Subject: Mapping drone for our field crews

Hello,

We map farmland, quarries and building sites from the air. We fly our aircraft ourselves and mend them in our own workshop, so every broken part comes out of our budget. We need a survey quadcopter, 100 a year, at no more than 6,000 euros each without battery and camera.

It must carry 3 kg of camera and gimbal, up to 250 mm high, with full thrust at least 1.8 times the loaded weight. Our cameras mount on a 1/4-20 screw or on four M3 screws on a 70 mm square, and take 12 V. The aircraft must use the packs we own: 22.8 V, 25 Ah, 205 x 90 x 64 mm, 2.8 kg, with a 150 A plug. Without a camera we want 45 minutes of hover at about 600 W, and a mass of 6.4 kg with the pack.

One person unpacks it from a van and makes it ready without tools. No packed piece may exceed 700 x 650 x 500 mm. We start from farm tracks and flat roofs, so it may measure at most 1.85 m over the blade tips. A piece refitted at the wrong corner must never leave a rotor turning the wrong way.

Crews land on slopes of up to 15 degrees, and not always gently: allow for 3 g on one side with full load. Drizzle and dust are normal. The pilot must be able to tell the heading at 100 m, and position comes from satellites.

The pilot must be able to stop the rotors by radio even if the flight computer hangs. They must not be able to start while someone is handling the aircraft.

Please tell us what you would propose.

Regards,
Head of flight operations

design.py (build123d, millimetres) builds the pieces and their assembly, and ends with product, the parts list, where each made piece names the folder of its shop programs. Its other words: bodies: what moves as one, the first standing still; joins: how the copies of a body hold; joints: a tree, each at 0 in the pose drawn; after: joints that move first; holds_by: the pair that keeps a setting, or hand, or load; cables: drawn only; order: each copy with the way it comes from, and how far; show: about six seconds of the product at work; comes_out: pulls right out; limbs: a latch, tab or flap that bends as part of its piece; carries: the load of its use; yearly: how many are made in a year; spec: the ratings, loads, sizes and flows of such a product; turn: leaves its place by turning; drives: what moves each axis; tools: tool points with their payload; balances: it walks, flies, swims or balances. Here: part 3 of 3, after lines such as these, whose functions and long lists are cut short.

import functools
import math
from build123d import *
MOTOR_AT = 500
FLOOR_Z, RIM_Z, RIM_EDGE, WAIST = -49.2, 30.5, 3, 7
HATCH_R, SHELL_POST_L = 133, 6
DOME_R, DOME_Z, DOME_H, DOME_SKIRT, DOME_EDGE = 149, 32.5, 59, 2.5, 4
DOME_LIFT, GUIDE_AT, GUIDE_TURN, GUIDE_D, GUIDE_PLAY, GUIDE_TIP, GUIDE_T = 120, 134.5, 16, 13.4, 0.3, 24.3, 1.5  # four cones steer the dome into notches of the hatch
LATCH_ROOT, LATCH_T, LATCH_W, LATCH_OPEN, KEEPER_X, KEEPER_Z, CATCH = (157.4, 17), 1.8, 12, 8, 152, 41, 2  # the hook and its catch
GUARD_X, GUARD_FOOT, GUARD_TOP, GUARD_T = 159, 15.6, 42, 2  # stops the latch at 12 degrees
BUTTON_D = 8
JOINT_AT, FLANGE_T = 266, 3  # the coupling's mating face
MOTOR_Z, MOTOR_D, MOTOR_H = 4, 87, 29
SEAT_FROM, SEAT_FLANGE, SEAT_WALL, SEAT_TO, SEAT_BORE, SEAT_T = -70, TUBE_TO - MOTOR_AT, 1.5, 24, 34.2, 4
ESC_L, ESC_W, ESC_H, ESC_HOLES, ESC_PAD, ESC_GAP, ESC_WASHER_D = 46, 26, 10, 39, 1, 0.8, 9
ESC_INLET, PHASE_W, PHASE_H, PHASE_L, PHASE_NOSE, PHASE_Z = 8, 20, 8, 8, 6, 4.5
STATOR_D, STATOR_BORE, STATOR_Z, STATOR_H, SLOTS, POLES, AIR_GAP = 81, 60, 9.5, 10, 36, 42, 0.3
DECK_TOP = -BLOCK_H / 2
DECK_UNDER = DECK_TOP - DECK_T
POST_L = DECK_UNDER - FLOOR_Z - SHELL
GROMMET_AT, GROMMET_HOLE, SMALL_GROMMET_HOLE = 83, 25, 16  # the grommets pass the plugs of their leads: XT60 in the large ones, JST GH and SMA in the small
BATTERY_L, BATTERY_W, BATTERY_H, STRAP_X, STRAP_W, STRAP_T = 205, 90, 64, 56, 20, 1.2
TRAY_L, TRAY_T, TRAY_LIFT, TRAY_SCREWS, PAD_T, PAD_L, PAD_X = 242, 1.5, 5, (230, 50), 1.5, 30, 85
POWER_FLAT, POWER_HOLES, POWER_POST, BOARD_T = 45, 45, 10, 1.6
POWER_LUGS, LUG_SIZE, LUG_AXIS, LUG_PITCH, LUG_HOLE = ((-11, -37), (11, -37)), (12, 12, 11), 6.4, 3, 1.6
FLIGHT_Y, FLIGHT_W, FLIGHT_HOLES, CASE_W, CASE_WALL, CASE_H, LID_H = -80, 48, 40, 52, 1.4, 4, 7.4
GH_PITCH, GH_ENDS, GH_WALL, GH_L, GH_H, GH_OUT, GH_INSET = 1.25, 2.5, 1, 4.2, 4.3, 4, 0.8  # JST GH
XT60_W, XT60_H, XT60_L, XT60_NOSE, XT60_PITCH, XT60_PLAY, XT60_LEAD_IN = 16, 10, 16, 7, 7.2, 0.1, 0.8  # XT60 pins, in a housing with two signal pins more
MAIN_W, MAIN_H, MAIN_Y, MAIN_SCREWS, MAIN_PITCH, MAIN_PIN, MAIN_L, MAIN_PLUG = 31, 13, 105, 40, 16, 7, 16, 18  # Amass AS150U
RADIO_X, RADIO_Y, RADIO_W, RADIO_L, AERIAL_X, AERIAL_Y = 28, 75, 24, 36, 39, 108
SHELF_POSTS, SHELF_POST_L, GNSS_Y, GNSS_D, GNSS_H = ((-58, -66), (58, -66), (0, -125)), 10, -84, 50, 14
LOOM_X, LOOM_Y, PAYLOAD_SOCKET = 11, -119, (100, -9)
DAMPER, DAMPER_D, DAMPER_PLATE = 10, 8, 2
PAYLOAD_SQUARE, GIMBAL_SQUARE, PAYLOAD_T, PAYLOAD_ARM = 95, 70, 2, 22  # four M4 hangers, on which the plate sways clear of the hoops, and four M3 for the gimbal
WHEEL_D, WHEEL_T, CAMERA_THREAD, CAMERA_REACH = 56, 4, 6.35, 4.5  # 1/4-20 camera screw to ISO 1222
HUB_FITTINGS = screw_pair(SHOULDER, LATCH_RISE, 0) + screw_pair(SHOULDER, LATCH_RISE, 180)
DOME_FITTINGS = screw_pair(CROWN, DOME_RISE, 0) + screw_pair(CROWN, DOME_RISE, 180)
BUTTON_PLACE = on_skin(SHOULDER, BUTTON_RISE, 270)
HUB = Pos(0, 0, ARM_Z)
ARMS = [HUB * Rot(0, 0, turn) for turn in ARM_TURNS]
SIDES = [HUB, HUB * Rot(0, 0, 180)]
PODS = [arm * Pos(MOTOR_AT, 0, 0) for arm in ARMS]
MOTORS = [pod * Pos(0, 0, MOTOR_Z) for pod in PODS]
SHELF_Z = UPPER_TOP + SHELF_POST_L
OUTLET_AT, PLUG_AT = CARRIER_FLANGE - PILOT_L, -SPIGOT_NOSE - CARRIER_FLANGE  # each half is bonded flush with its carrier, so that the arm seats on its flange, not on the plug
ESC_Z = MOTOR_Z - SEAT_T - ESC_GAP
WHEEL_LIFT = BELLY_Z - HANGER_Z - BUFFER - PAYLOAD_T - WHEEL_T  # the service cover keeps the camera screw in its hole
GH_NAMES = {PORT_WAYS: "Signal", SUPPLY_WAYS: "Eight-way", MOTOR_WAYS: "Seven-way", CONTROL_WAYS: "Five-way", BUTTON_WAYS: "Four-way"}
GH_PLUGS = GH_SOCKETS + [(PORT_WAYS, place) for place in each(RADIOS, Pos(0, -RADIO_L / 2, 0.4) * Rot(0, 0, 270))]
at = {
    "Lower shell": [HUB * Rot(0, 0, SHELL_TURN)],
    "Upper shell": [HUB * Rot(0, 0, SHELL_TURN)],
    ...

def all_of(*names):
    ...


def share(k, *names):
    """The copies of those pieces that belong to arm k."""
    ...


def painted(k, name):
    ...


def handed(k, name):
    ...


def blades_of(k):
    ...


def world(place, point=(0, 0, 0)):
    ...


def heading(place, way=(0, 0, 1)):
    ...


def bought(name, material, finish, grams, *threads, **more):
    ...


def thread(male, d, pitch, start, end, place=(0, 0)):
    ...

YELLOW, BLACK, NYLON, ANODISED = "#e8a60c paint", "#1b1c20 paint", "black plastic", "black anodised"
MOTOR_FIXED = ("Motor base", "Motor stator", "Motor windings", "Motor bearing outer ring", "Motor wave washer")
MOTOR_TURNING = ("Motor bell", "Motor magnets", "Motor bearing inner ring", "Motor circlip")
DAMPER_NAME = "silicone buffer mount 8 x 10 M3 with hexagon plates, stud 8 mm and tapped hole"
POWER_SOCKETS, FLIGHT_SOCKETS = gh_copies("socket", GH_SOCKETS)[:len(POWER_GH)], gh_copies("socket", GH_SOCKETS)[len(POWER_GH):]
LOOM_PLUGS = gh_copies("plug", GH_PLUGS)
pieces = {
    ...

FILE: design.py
    "Speed controller": bought("brushless speed controller 24 V 40 A, 6 cells, with a current limit, finned case, XT60 (2+2) inlet and MR60 outlet", "aluminium", "#a02820 anodised", 33),
    "Motor plug": bought("MR60 cable plug, 3 poles, 35 A", "nylon and brass", "yellow plastic", 3),
    "Battery": bought("lithium polymer battery pack 6S 22.8 V 25000 mAh 10C, with protection board and thermistor", "lithium polymer", "#27406e plastic", 2800),
    "Battery strap": bought("hook-and-loop battery strap 20 x 400", "webbing", "#b02a20 fabric", 7, flexible=True),
    "Battery socket": bought("AS150U-M panel connector, 150 A", "nylon and brass", "black plastic", 17),
    "Battery plug": bought("AS150U-F anti-spark plug, 150 A", "nylon and brass", "black plastic", 16),
    "Battery terminal": bought("board terminal for 8 AWG wire, 16 pins, 150 A", "brass", "brass", 8),
    "Arm fuse": bought("surface-mount fuse 40 A, 32 V DC, 10 x 3 x 3, opens within 1 s at 200 A", "ceramic", "white plastic", 0.3),
    "Power outlet": bought("XT60-F (2+2) right-angle board socket with two pegs, 35 A", "nylon and brass", "yellow plastic", 4),
    "Arm outlet": bought("XT60-F (2+2) cable socket, 35 A", "nylon and brass", "yellow plastic", 3.5),
    "Power plug": bought("XT60-M (2+2) cable plug, 35 A", "nylon and brass", "yellow plastic", 3.5),
    **{f"{name} socket": bought(f"JST GH socket SM{ways:02}B-GHS-TB, {ways} ways", "nylon", "white plastic", 0.3) for ways, name in GH_NAMES.items()},
    **{f"{name} plug": bought(f"JST GH plug GHR-{ways:02}V-S, {ways} ways", "nylon", "white plastic", 0.2) for ways, name in GH_NAMES.items()},
    "Control receiver": bought("radio control receiver 2.4 GHz, S.BUS and a switched output, 5 V 0.5 W", "ABS", "dark grey plastic", 10),
    "Telemetry radio": bought("telemetry radio module 433 MHz, 5 V 1 W", "aluminium", "aluminium", 16),
    "Satellite receiver": bought("GNSS receiver module with patch antenna and compass, 5 V 0.5 W", "ABS", "white plastic", 32),
    "Aerial": bought("stub antenna on an SMA bulkhead, 1/4-36", "brass and plastic", NYLON, 6, thread(True, 6.35, 0.706, 0, -8)),
    "Aerial nut": bought("SMA panel nut 1/4-36", "brass", "brass", 0.4, thread(False, 6.35, 0.706, 0, 2)),
    "Payload socket": bought("front-mounted round panel socket M12 x 1, 4 pins, 5 A", "zinc", "nickel", 6, thread(True, 12, 1, 0, -6)),
    "Payload socket nut": bought("panel nut M12 x 1", "brass", "nickel", 1.5, thread(False, 12, 1, 0, 2.5)),
    "Arming button": bought("panel push button 8 mm, momentary, 1 A, lit by a red LED without resistor", "stainless steel 304", "stainless steel", 3, thread(True, BUTTON_D, 0.75, 0, -10)),
    "Button nut": bought("panel nut M8 x 0.75", "brass", "nickel", 0.6, thread(False, BUTTON_D, 0.75, 0, 2)),
    "Damper stud": bought(DAMPER_NAME, "zinc steel", "zinc steel", 1.2, thread(True, 3, 0.5, 0, -8)),
    "Damper body": bought(DAMPER_NAME, "silicone", "#3c78c8 rubber", 0.3),
    "Damper bush": bought(DAMPER_NAME, "zinc steel", "zinc steel", 1, thread(False, 3, 0.5, 0, -4)),
    "Hanger spacer": bought("aluminium round spacer M4 x 20, plain, outside 7", "aluminium", ANODISED, 1.3),
    "Hanger washer": bought("penny washer M4, 16 x 1, aluminium", "aluminium", ANODISED, 0.5),
    "Camera screw": bought("camera thumb screw 1/4-20 x 6.5, fluted nylon wheel 56", "nylon and steel", NYLON, 13, thread(True, CAMERA_THREAD, 1.27, -PAYLOAD_T, -PAYLOAD_T - CAMERA_REACH)),
    "Shell post": bought("hexagon standoff M3 x 6, male-female, stud 8, 5.5 across flats, steel", "zinc steel", "zinc steel", 1.3, thread(True, 3, 0.5, 0, -8), thread(False, 3, 0.5, SHELL_POST_L, 1.2)),
    # 8 Hz with 3 kg and 17 Hz with a 0.7 kg camera, under the rotors' 29 to 48 Hz; the washers catch the plate if a ball tears
    "Buffer body": bought("hollow gimbal damper ball 18 x 10 for a 13 mm hole, 2 N/mm", "silicone", "black rubber", 1.2, flexible=True),
    "Floor post": bought("hexagon standoff M4 x 25, female-female, 7 across flats, aluminium", "aluminium", "aluminium", 2.2, thread(False, 4, 0.7, 0, POST_L / 2), thread(False, 4, 0.7, POST_L, POST_L / 2)),
    "Board post": bought("hexagon standoff M3 x 10, female-female, 5.5 across flats, aluminium", "aluminium", "aluminium", 0.55, thread(False, 3, 0.5, 0, POWER_POST / 2), thread(False, 3, 0.5, POWER_POST, POWER_POST / 2)),
    "Tray spacer": bought("aluminium round spacer M3 x 5, plain, outside 6", "aluminium", "aluminium", 0.27),
    "Grommet": bought("rubber grommet for a 25 mm hole, 25 x 20, 1.2 mm panel", "rubber", "black rubber", 2, flexible=True),
    "Small grommet": bought("rubber grommet for a 16 mm hole, 16 x 12, 1.2 mm panel", "rubber", "black rubber", 1.2, flexible=True),
    "Leg sleeve": bought("rubber sleeve 12 x 17 x 14, 70 shore A", "rubber EPDM", "black rubber", 1.8),
    "Skid cap": bought("rubber end cap for 14 mm tube", "rubber EPDM", "black rubber", 1.6),
    "Clamp screw": {"bought": "ISO7380 M3x20", "finish": "blackened steel"},
    "O-ring": {"bought": "ORING 36x1"},
    "Collar O-ring": {"bought": "ORING 42x1.5"},
    "Tray foot": {"bought": "FOOT 10x5"},
    "Key pin": {"bought": "ISO2338 3x6"},
    "Code pin": {"bought": "ISO2338 3x4"},
    "Root dowel": {"bought": "ISO2338 3x8"},
    "Tube dowel": {"bought": "ISO2338 3x4"},
    "Post stud": {"bought": "STUD M4x10"},
    "Gimbal nut": {"bought": "CLINCH M3"},
    "Shell screw": {"bought": "ISO7380 M3x8", "finish": "blackened steel"},
    **{name: {"bought": size, "finish": "stainless steel"} for name, size in {
        "Root screw": "ISO7380 M3x8", "Rim screw": "ISO7380 M3x5", "Tray screw": "ISO7380 M3x16", "Socket screw": "ISO7380 M3x10", "Board screw": "ISO7380 M3x6",
        "Flight screw": "ISO7380 M3x16", "Neck screw": "ISO7380 M3x6", "Controller screw": "ISO7380 M3x14", "Motor screw": "ISO10642 M4x8", "Cover screw": "TAPPING 2.2x6.5",
        "Saddle screw": "ISO7380 M4x16", "Tee screw": "ISO7380 M3x25", "Propeller screw": "ISO4762 M3x8", "Blade screw": "ISO7380 M3x12", "Controller washer": "ISO7089 M4",
        "Fitting nut": "ISO10511 M2.5", "Deck nut": "ISO10511 M3", "Tee nut": "ISO10511 M3", "Hanger screw": "ISO7380 M4x35", "Fitting screw": "ISO7380 M2.5x10"}.items()},
}

# Shell, rim, hanger and saddle screws pass through PC-ABS, and go in dry, with a nylon patch. Over the patch's drag, shell and rim screws take 0.15 N m, hanger screws 0.25.
# The other screws in tapped metal get medium thread locker, which is not listed as a join
joins = [["Dome gasket-1", "Upper shell-1", "glue"], ["Dome ring-1", "Dome-1", "glue"], *[[guide, "Dome ring-1", "glue"] for guide in all_of("Dome guide")],
         ["Battery plug-1", "Battery socket-1", "press"], ["Satellite receiver-1", "Antenna shelf-1", "glue"],
         *[[strip, "Lower shell-1", "glue"] for strip in all_of("Seam strip")],
         *[[stud, "Lower deck-1", "press"] for stud in all_of("Post stud")],
         *[[nut, "Payload plate-1", "press"] for nut in all_of("Gimbal nut")],
         *[[plug, socket, "press"] for plug, socket in zip(all_of("Arm outlet")[4:] + all_of("Motor plug"), 2 * all_of("Speed controller"))],
         *[[tee, f"Hoop-{k % 2 + 1}", "glue"] for k, tee in enumerate(all_of("Tee"))],
         *[[pad, stop, "glue"] for pad, stop in zip(all_of("Stop pad"), all_of("Battery stop"))],
         *[[pad, "Battery tray-1", "glue"] for pad in all_of("Battery pad", "Tray foot")],
         *[[strap, held, "tie"] for strap in all_of("Battery strap") for held in all_of("Battery", "Battery tray")],
         *[[unit, "Lower deck-1", "glue"] for unit in all_of("Control receiver", "Telemetry radio")],
         *[[part, "Power board-1", "solder"] for part in all_of("Power outlet", "Battery terminal", "Arm fuse") + POWER_SOCKETS],
         *[[part, "Flight board-1", "solder"] for part in FLIGHT_SOCKETS],
         *[[plug, socket, "press"] for plug, socket in zip(LOOM_PLUGS, POWER_SOCKETS + FLIGHT_SOCKETS + all_of("Control receiver", "Telemetry radio"))],
         *[[plug, socket, "press"] for plug, socket in zip(all_of("Power plug"), all_of("Arm outlet")[:4] + all_of("Power outlet"))],
         *[[f"{part}-{k + 1}", f"Skid-{k // 2 + 1}", how] for k in range(4) for part, how in (("Tee", "glue"), ("Skid cap", "press"))]]
for k, n in enumerate("1234"):
    root, spigot = [*share(k, "Root block"), handed(k, "Arm socket")], handed(k, "Arm spigot")
    joins += [[a, b, "glue"] for a, b in (
        *[(part, f"Stub tube-{n}") for part in root],
        (f"Arm outlet-{n}", f"Outlet carrier-{n}"), (f"Plug carrier-{n}", spigot), (f"Power plug-{n}", f"Plug carrier-{n}"),
        (f"Tube dowel-{n}", spigot), *[(part, painted(k, "arm tube")) for part in (spigot, f"Motor seat-{n}")])]
    joins += [[pin, seat, "press"] for pin, seat in zip(share(k, "Root dowel", "Key pin", "Code pin"), [*root, spigot, spigot])]

# Supply rails
#   22.8 V (26.1 V full), 35 A in hover with a camera, 128 A at full thrust: battery (250 A), AS150U plug, 8 AWG, shunt and planes of the power board.
#     Each XT60 outlet, 32 A: a 40 A fuse on the power board, 14 AWG to the coupling's XT60, 14 AWG to the 40 A speed controller, MR60 plug and three 14 AWG phases to the motor.
#     Each speed controller's limit is set to 32 A, which a full pack would otherwise exceed. The current sensor reads to 160 A.
#   5 V, 1 A: two fused 5.3 V regulators on the power board, joined by diodes; by the supply loom to the flight board, and from there to both radios
#     and the satellite receiver. The same loom brings battery voltage and current.
#   3.3 V, 0.2 A: on the flight board, for its controller, gyroscopes, accelerometers, barometer, log memory, stop latch and gates, S.BUS inverter and the button's lamp.
#   12 V, 1.5 A: a fused regulator on the power board; with the shutter line to the payload socket.
# Signals: the motor loom takes four throttle lines and the shutter line to the power board; a signal pair runs beside each arm's supply.
# Stop: four gates in the throttle lines open only while a latch is set and the receiver's switched output is on, past the processor.
#   The button sets the latch if the transmitter's stop switch is off, and the gates stay shut for 20 s more. The switch turned off, a second press,
#   2 s without throttle pulses after a start, or 60 s without a start clears it.
#   The receiver holds that output if the link is lost, so that the aircraft can fly home. The battery plug isolates the supply.
#   The main rail has no fuse but the pack's own protection. The rotors have no brakes or encoders.
# Plugs: the supply loom has 8 ways, the motor loom 7, the receiver's 5 at the flight board, and the button's 4. Telemetry and satellite receiver
#   have 6, with supply, return and serial lines on the same pins. The payload's 6 are the only ones under the deck.
X, Y, Z, BACK_X, BACK_Y, BACK_Z = (1, 0, 0), (0, 1, 0), (0, 0, 1), (-1, 0, 0), (0, -1, 0), (0, 0, -1)
POLES_COLOURS = ((1, "red"), (-1, "black"))
OUTLET_X, PLUG_X = JOINT_AT + OUTLET_AT, JOINT_AT + PLUG_AT
OUTLET_END, OUTLET_Z = POWER_FLAT + XT60_L, DECK_UNDER - POWER_POST - BOARD_T - XT60_H / 2
POWER_GH_Z, FLIGHT_GH_Z = DECK_UNDER - POWER_POST - BOARD_T - GH_H / 2, DECK_TOP + DAMPER + CASE_H + BOARD_T + GH_H / 2
FLIGHT_END, POWER_END = FLIGHT_W / 2 + GH_OUT - GH_INSET, POWER_FLAT + GH_OUT - GH_INSET


def lead(d, colour, place, *points):
    return {"d": d, "finish": f"{colour} rubber", "through": [["frame", world(place, point), heading(place, way)] for point, way in points]}


def loom(*points):
    """Supply, return and the sleeved signal cores, side by side."""
    across, spread = Vector(points[0][1]).cross(Vector(Z)).normalized(), []
    for point, way in points:
        way = Vector(way).normalized()
        level_with = way.cross(Vector(Z))
        across = level_with.normalized() * (-1 if level_with.dot(across) < -0.5 else 1) if level_with.length > 0.1 else across
        spread.append((Vector(point), tuple(way), across))
    return [lead(1.2, colour, HUB, *[(tuple(point + side * shift), way) for point, way, side in spread]) for shift, colour in ((-1.25, "red"), (0, "white"), (1.25, "black"))]


cables = []
for arm, pod in zip(ARMS, PODS):
    for d, colour, y, z in ((3.5, "red", -XT60_PITCH / 2, 0), (3.5, "black", XT60_PITCH / 2, 0), (2, "white", 0, 3)):
        cables += [lead(d, colour, arm, ((OUTLET_END, y, OUTLET_Z + z), X), ((GROMMET_AT - 15, y, OUTLET_Z + z), X), ((GROMMET_AT - z, y, OUTLET_Z + 15), Z),
                        ((GROMMET_AT - z, y, -18), Z), ((GROMMET_AT + 18, y, z), X), ((OUTLET_X - XT60_L / 2, y, z), X)),
                   lead(d, colour, pod, ((PLUG_X + XT60_L - MOTOR_AT, y, z), X), *[((x, y, ESC_Z - ESC_H / 2 + z), X) for x in (SEAT_FROM, -ESC_L / 2 - ESC_INLET - XT60_L / 2)])]
    for x, colour in ((-6, "red"), (0, "yellow"), (6, "black")):
        y, z = ESC_W / 2 + PHASE_L, ESC_Z - PHASE_Z
        cables.append(lead(3.5, colour, pod, ((x, y, z), Y), ((x, y + 13, z + 13), Z), ((x, y + 13, MOTOR_Z + STATOR_Z - 2), Z)))

for side, colour in POLES_COLOURS:
    x, (lug_x, lug_y), lug_z = side * MAIN_PITCH / 2, POWER_LUGS[side > 0], DECK_UNDER - POWER_POST - BOARD_T - LUG_AXIS
    top, slant = DECK_TOP + MAIN_L + MAIN_PLUG, (side * 0.1, -1, 0)
    cables += [lead(6, colour, HUB, ((x, BATTERY_W / 2, top + 22), Y), ((x, MAIN_Y - 22, top + 22), Y), ((x, MAIN_Y, top), BACK_Z)),
               lead(6, colour, HUB, ((x, MAIN_Y, DECK_TOP - 2), BACK_Z), ((x + side * 2, MAIN_Y - 19, lug_z), slant), ((lug_x, LUG_SIZE[1] / 2 - lug_y, lug_z), BACK_Y))]
    x, z = side * 8, DECK_TOP + 2
    cables += [*loom(((x, -POWER_END, POWER_GH_Z), BACK_Y), ((side * LOOM_X, LOOM_Y + 11, POWER_GH_Z), BACK_Y), ((side * LOOM_X, LOOM_Y, POWER_GH_Z + 11), Z),  # supply and motor looms
                    ((side * LOOM_X, LOOM_Y, FLIGHT_GH_Z - 13), Z), ((x, FLIGHT_Y - FLIGHT_END, FLIGHT_GH_Z), Y)),
               *loom(((side * RADIO_X, RADIO_Y - RADIO_L / 2 - GH_OUT, z + 0.5), BACK_Y), ((side * 38, 20, z), BACK_Y), ((side * 38, -40, z), BACK_Y),  # radios
                    ((side * 41, -58, z + 7), (0, -1, 0.8)), ((side * FLIGHT_END, FLIGHT_Y + 8, FLIGHT_GH_Z), (-side, 0, 0))),
               lead(1.8, "black", HUB, ((side * (RADIO_X + 6), RADIO_Y + RADIO_L / 2, DECK_TOP + 8.5), Y), ((side * AERIAL_X, AERIAL_Y, DECK_TOP - 1), BACK_Z),  # aerials
                    ((side * AERIAL_X, AERIAL_Y, FLOOR_Z + 8), BACK_Z))]
BUTTON_TAIL, GNSS_Z = world(BUTTON_PLACE, (0, 0, -18)), SHELF_Z + TRAY_T + 4
cables += [*loom(((FLIGHT_END, FLIGHT_Y - 8, FLIGHT_GH_Z), X), ((FLIGHT_END + 12, FLIGHT_Y - 8, FLIGHT_GH_Z + 12), Z),  # satellite receiver
                ((FLIGHT_END + 12, FLIGHT_Y - 8, GNSS_Z - 15), Z), ((GNSS_D / 2 - 0.3, FLIGHT_Y - 8, GNSS_Z), BACK_X)),
           *loom(((-FLIGHT_END, FLIGHT_Y - 8, FLIGHT_GH_Z), BACK_X), ((-FLIGHT_END - 12, FLIGHT_Y - 21, -3), (0, -1, 0.3)),  # arming button
                ((-26, FLIGHT_Y - 35, 5), (1, 0, 0.25)), ((-13, FLIGHT_Y - 35, 7), (1, 0, 0.1)), ((0, FLIGHT_Y - 49, 9), heading(BUTTON_PLACE)), (BUTTON_TAIL, heading(BUTTON_PLACE))),
           *loom(((POWER_END, PAYLOAD_SOCKET[1], POWER_GH_Z), X), ((PAYLOAD_SOCKET[0] - 11, PAYLOAD_SOCKET[1], FLOOR_Z + 20), X),  # payload
                ((*PAYLOAD_SOCKET, FLOOR_Z + 9), BACK_Z))]


def put(names, way=Z, travel=40):
    return {"put": [names] if isinstance(names, str) else names, "from": list(way), "travel": travel}


def aside(name, first, *steps):
    return {"group": name, "steps": [{"put": [first]}, *steps]}


def fitting(name, places, first, *backing):
    """Puts a latch or keeper on, with what backs it and its two screws and nuts."""
    steps = [put(name, heading(places[0])), *[put(piece, BACK_Z) for piece in backing]]
    for k, place in enumerate(places):
        steps += [put(f"Fitting screw-{first + k}", heading(place), 15), put(f"Fitting nut-{first + k}", heading(place, BACK_Z), 15)]
    return steps


def plugged():
    return [{"put": [plug], "path": [[7 * v for v in heading(place, X)], [60 * v for v in heading(place)]]} for plug, (ways, place) in zip(LOOM_PLUGS, GH_PLUGS)]


order = [{"put": ["Lower deck-1"]}, put(all_of("Post stud")), put(all_of("Grommet", "Small grommet")),
         put(all_of("Floor post") + all_of("Board post")[:4], BACK_Z), put(all_of("Board screw")[:4]),
         *[put(share(k, "Damper stud", "Damper body", "Damper bush")) for k in range(4)],
         put("Battery socket-1"), put(all_of("Socket screw")),
         put(all_of("Tray spacer")), aside("tray", "Battery tray-1", put(all_of("Tray foot"), BACK_Z)), put("@tray"),
         put(all_of("Battery stop", "Battery pad")), put(all_of("Tray screw")), put(all_of("Deck nut"), BACK_Z),
         put("Stop pad-1", BACK_X), put("Stop pad-2", X)]
for k, n in enumerate("1234"):
    out, inward = heading(ARMS[k], X), heading(ARMS[k], BACK_X)
    order += [aside(f"root {n}", f"Stub tube-{n}", put(f"Root block-{2 * k + 2}", inward, 60), put(f"Root block-{2 * k + 1}", inward), put(handed(k, "Arm socket"), out),
                    put(share(k, "Root dowel"), heading(ARMS[k], Y)), put(f"Outlet carrier-{n}", out), put(f"Arm outlet-{n}", out)),
              put(f"@root {n}", Z, 60), put(all_of("Root screw")[4 * k:4 * k + 4], BACK_Z)]
order += [aside("upper deck", "Upper deck-1", put(all_of("Board post")[4:]), put(all_of("Board screw")[8:11], BACK_Z)),
          put("@upper deck"), put(all_of("Root screw")[16:] + all_of("Shell post")),
          aside("lower shell", "Lower shell-1", put(all_of("Seam strip")), put(all_of("Aerial", "Payload socket"), BACK_Z), put(all_of("Aerial nut", "Payload socket nut"))),
          put("@lower shell", BACK_Z, 80), put(all_of("Shell screw")[:4], BACK_Z), put(all_of("Leg saddle"), BACK_Z), put(all_of("Saddle screw"), BACK_Z),
          aside("upper shell", "Upper shell-1", *fitting("Latch-1", HUB_FITTINGS[:2], 1), *fitting("Latch-2", HUB_FITTINGS[2:], 3),
                put("Arming button-1", heading(BUTTON_PLACE)), put("Button nut-1", heading(BUTTON_PLACE, BACK_Z)), put("Dome gasket-1")),
          put("@upper shell", Z, 80), put(all_of("Rim screw") + all_of("Shell screw")[4:]),
          # Boards and radios go in, and come out, through the hull's two openings; for the core, both shells unscrew.
          aside("power board", "Power board-1", put(all_of("Power outlet", "Battery terminal", "Arm fuse") + POWER_SOCKETS, BACK_Z)),
          put("@power board", BACK_Z), put(all_of("Board screw")[4:8], BACK_Z),
          *[{"put": [f"Power plug-{k + 5}"], "path": [[10 * v for v in heading(arm, X)], [0, 0, -40]]} for k, arm in enumerate(ARMS)],
          put("Flight case-1", Z, 60), aside("flight board", "Flight board-1", put(FLIGHT_SOCKETS)), put("@flight board", Z, 60),
          put("Flight lid-1", Z, 60), put(all_of("Flight screw"), Z, 60), put(all_of("Control receiver", "Telemetry radio"), Z, 60), *plugged(),
          put("Antenna shelf-1"), put(all_of("Board screw")[11:]), put("Satellite receiver-1"), put("Service cover-1", BACK_Z),
          aside("payload mount", "Payload plate-1", put(all_of("Gimbal nut", "Camera screw")), put(all_of("Buffer body"), BACK_Z), put(all_of("Hanger spacer"), BACK_Z)),
          put(all_of("Hanger washer")[:4], BACK_Z), put("@payload mount", BACK_Z), put(all_of("Hanger washer")[4:], BACK_Z), put(all_of("Hanger screw"), BACK_Z),
          *[aside(f"hoop {n}", f"Hoop-{n}", {"put": [f"Leg sleeve-{n}", f"Leg sleeve-{n + 2}"], "along": f"Hoop-{n}"}) for n in (1, 2)],
          put("@hoop 1", BACK_Z), put("@hoop 2", BACK_Z), put(all_of("Leg cap"), BACK_Z), put(all_of("Clamp screw"), BACK_Z)]
for n in (1, 2):
    order += [aside(f"skid {n}", f"Skid-{n}", put(f"Tee-{2 * n - 1}", BACK_Y, 220), put(f"Tee-{2 * n}", Y, 220), put(f"Skid cap-{2 * n - 1}", BACK_Y), put(f"Skid cap-{2 * n}", Y)), put(f"@skid {n}", BACK_Z)]
order += [put(all_of("Tee screw"), BACK_X), put(all_of("Tee nut"), X)]
for k, n in enumerate("1234"):
    out, inward = heading(ARMS[k], X), heading(ARMS[k], BACK_X)
    order += [aside(f"collar {n}", f"Collar-{n}", put(f"Collar O-ring-{n}", inward)),
              aside(f"arm {n}", handed(k, "Arm spigot"), put(f"Key pin-{n}", heading(ARMS[k], Y)), put(f"Code pin-{n}", heading(at["Code pin"][k], BACK_Z)), put(f"O-ring-{n}", inward),
                    put(f"@collar {n}", out, 60), put(painted(k, "arm tube"), out), put(f"Tube dowel-{n}", BACK_Z), put(f"Motor seat-{n}", out), put(painted(k, "pod"), out, 110), put(f"Neck screw-{n}", BACK_Z),
                    put(share(k, *MOTOR_FIXED, *MOTOR_TURNING)), put(share(k, "Motor screw"), BACK_Z), put(share(k, "Thermal pad", "Controller washer"), BACK_Z), put(f"Speed controller-{n}", BACK_Z),
                    put(share(k, "Controller screw"), BACK_Z), {"put": [f"Motor plug-{n}"], "path": [[(PHASE_NOSE + 0.5) * v for v in heading(ARMS[k], Y)], [0, 0, -40]]},
                    # The finished arm lead is fed down the tube, outlet first.
                    put(f"Arm outlet-{k + 5}", inward, 240), put(f"Plug carrier-{n}", inward), put(f"Power plug-{n}", inward),
                    put(painted(k, "pod cover"), BACK_Z), put(share(k, "Cover screw"), BACK_Z)),
              put(f"@arm {n}", out)]  # the arm is pushed home, then its collar is screwed on seven turns; one straight move
order += [put("Battery-1", Z, 90), {"put": all_of("Battery strap"), "in_place": "threaded"}, put("Battery plug-1", Z, 70),
          aside("dome", "Dome-1", *fitting("Keeper-1", DOME_FITTINGS[:2], 5, "Dome guide-1"), *fitting("Keeper-2", DOME_FITTINGS[2:], 7, "Dome guide-2"), put("Dome ring-1", BACK_Z)), put("@dome")]
for k, n in enumerate("1234"):
    order += [aside(f"propeller {n}", f"Propeller hub-{n}", put(blades_of(k)), put(share(k, "Blade bush")), put(f"Clamp plate-{n}"), put(share(k, "Blade screw"))), put(f"@propeller {n}"), put(share(k, "Propeller screw"))]

ROTOR_NAMES, LATCH_NAMES = [f"rotor {n}" for n in "1234"], ("right latch", "left latch")


def spun(degrees):
    return {name: degrees * (-1) ** k for k, name in enumerate(ROTOR_NAMES)}


product = {
    "name": "Survey quadcopter",
    "yearly": 100,
    "pieces": pieces,
    # The collars undo by hand, and the arms pull out for transport; locked in flight, they count with the frame
    "bodies": {"frame": ["Lower deck-1"],
               "dome": all_of("Dome", "Dome ring", "Dome guide", "Keeper") + all_of("Fitting screw")[4:] + all_of("Fitting nut")[4:],
               "camera screw": ["Camera screw-1"],
               **{name: share(k, *MOTOR_TURNING, "Propeller hub", "Propeller screw", "Clamp plate", "Blade bush", "Blade screw") + blades_of(k) for k, name in enumerate(ROTOR_NAMES)}},
    "joins": joins,
    "joints": [*[{"name": name, "type": "hinge", "on": "frame", "moves": name, "at": world(motor), "axis": [0, 0, 1]} for name, motor in zip(ROTOR_NAMES, MOTORS)],
               {"name": "dome", "type": "slide", "on": "frame", "moves": "dome", "at": world(HUB, (0, 0, DOME_Z)), "axis": [0, 0, 1], "range": [0, DOME_LIFT], "comes_out": True,
                "after": dict.fromkeys(LATCH_NAMES, LATCH_OPEN), "holds_by": "hand"},
               {"name": "camera screw", "type": "turn-slide", "on": "frame", "moves": "camera screw", "at": world(at["Camera screw"][0]), "axis": [0, 0, 1],
                "range": {"slide": [0, WHEEL_LIFT], "turn": [-1440, 0]}, "holds_by": "hand"}],
    "limbs": [{"name": name, "of": latch, "box": [[KEEPER_X - 5, -LATCH_W, LATCH_ROOT[1] + 2], [GUARD_X - 0.1, LATCH_W, KEEPER_Z + 10]],
               "at": world(side, (LATCH_ROOT[0] + LATCH_T / 2, 0, LATCH_ROOT[1] + 2)), "axis": heading(side, Y), "range": [0, LATCH_OPEN]}
              for name, latch, side in zip(LATCH_NAMES, all_of("Latch"), SIDES)],
    # At its 32 A a motor gives 2.0 N m, which turns the propeller 2,900 rpm for 51 N: twice the weight with 3 kg. Hover takes 0.7 N m empty and 1.0 N m with 3 kg.
    "drives": [{"joint": name, "by": share(k, "Motor stator", "Motor magnets"), "rated": 1.25, "peak": 2.0, "speed": 2900 * 6, "brake": False} for k, name in enumerate(ROTOR_NAMES)],
    "tools": [{"on": "Payload plate-1", "at": world(at["Payload plate"][0]), "payload_kg": 3}],
    "carries": [{"on": ["Payload plate-1"], "newtons": 30}],
    "balances": True,
    "cables": cables,
    "order": order,
    "show": [{"move": dict.fromkeys(LATCH_NAMES, LATCH_OPEN), "seconds": 0.2}, {"move": {"dome": DOME_LIFT}, "seconds": 0.8},
             {"move": {"dome": 0}, "seconds": 0.8}, {"move": dict.fromkeys(LATCH_NAMES, 0), "seconds": 0.2},
             {"move": spun(240), "seconds": 1, "steady": True}, {"move": spun(2160), "seconds": 3, "steady": True}],
    "spec": {"grams": 6400,
             "mates": [["Camera screw-1", "1/4-20"]],
             "volts": 22.8, "watts": 600, "run_hours": 0.75},  # in aluminium and plastics it is 0.9 kg heavier, and hovers 40 minutes on 700 W
}
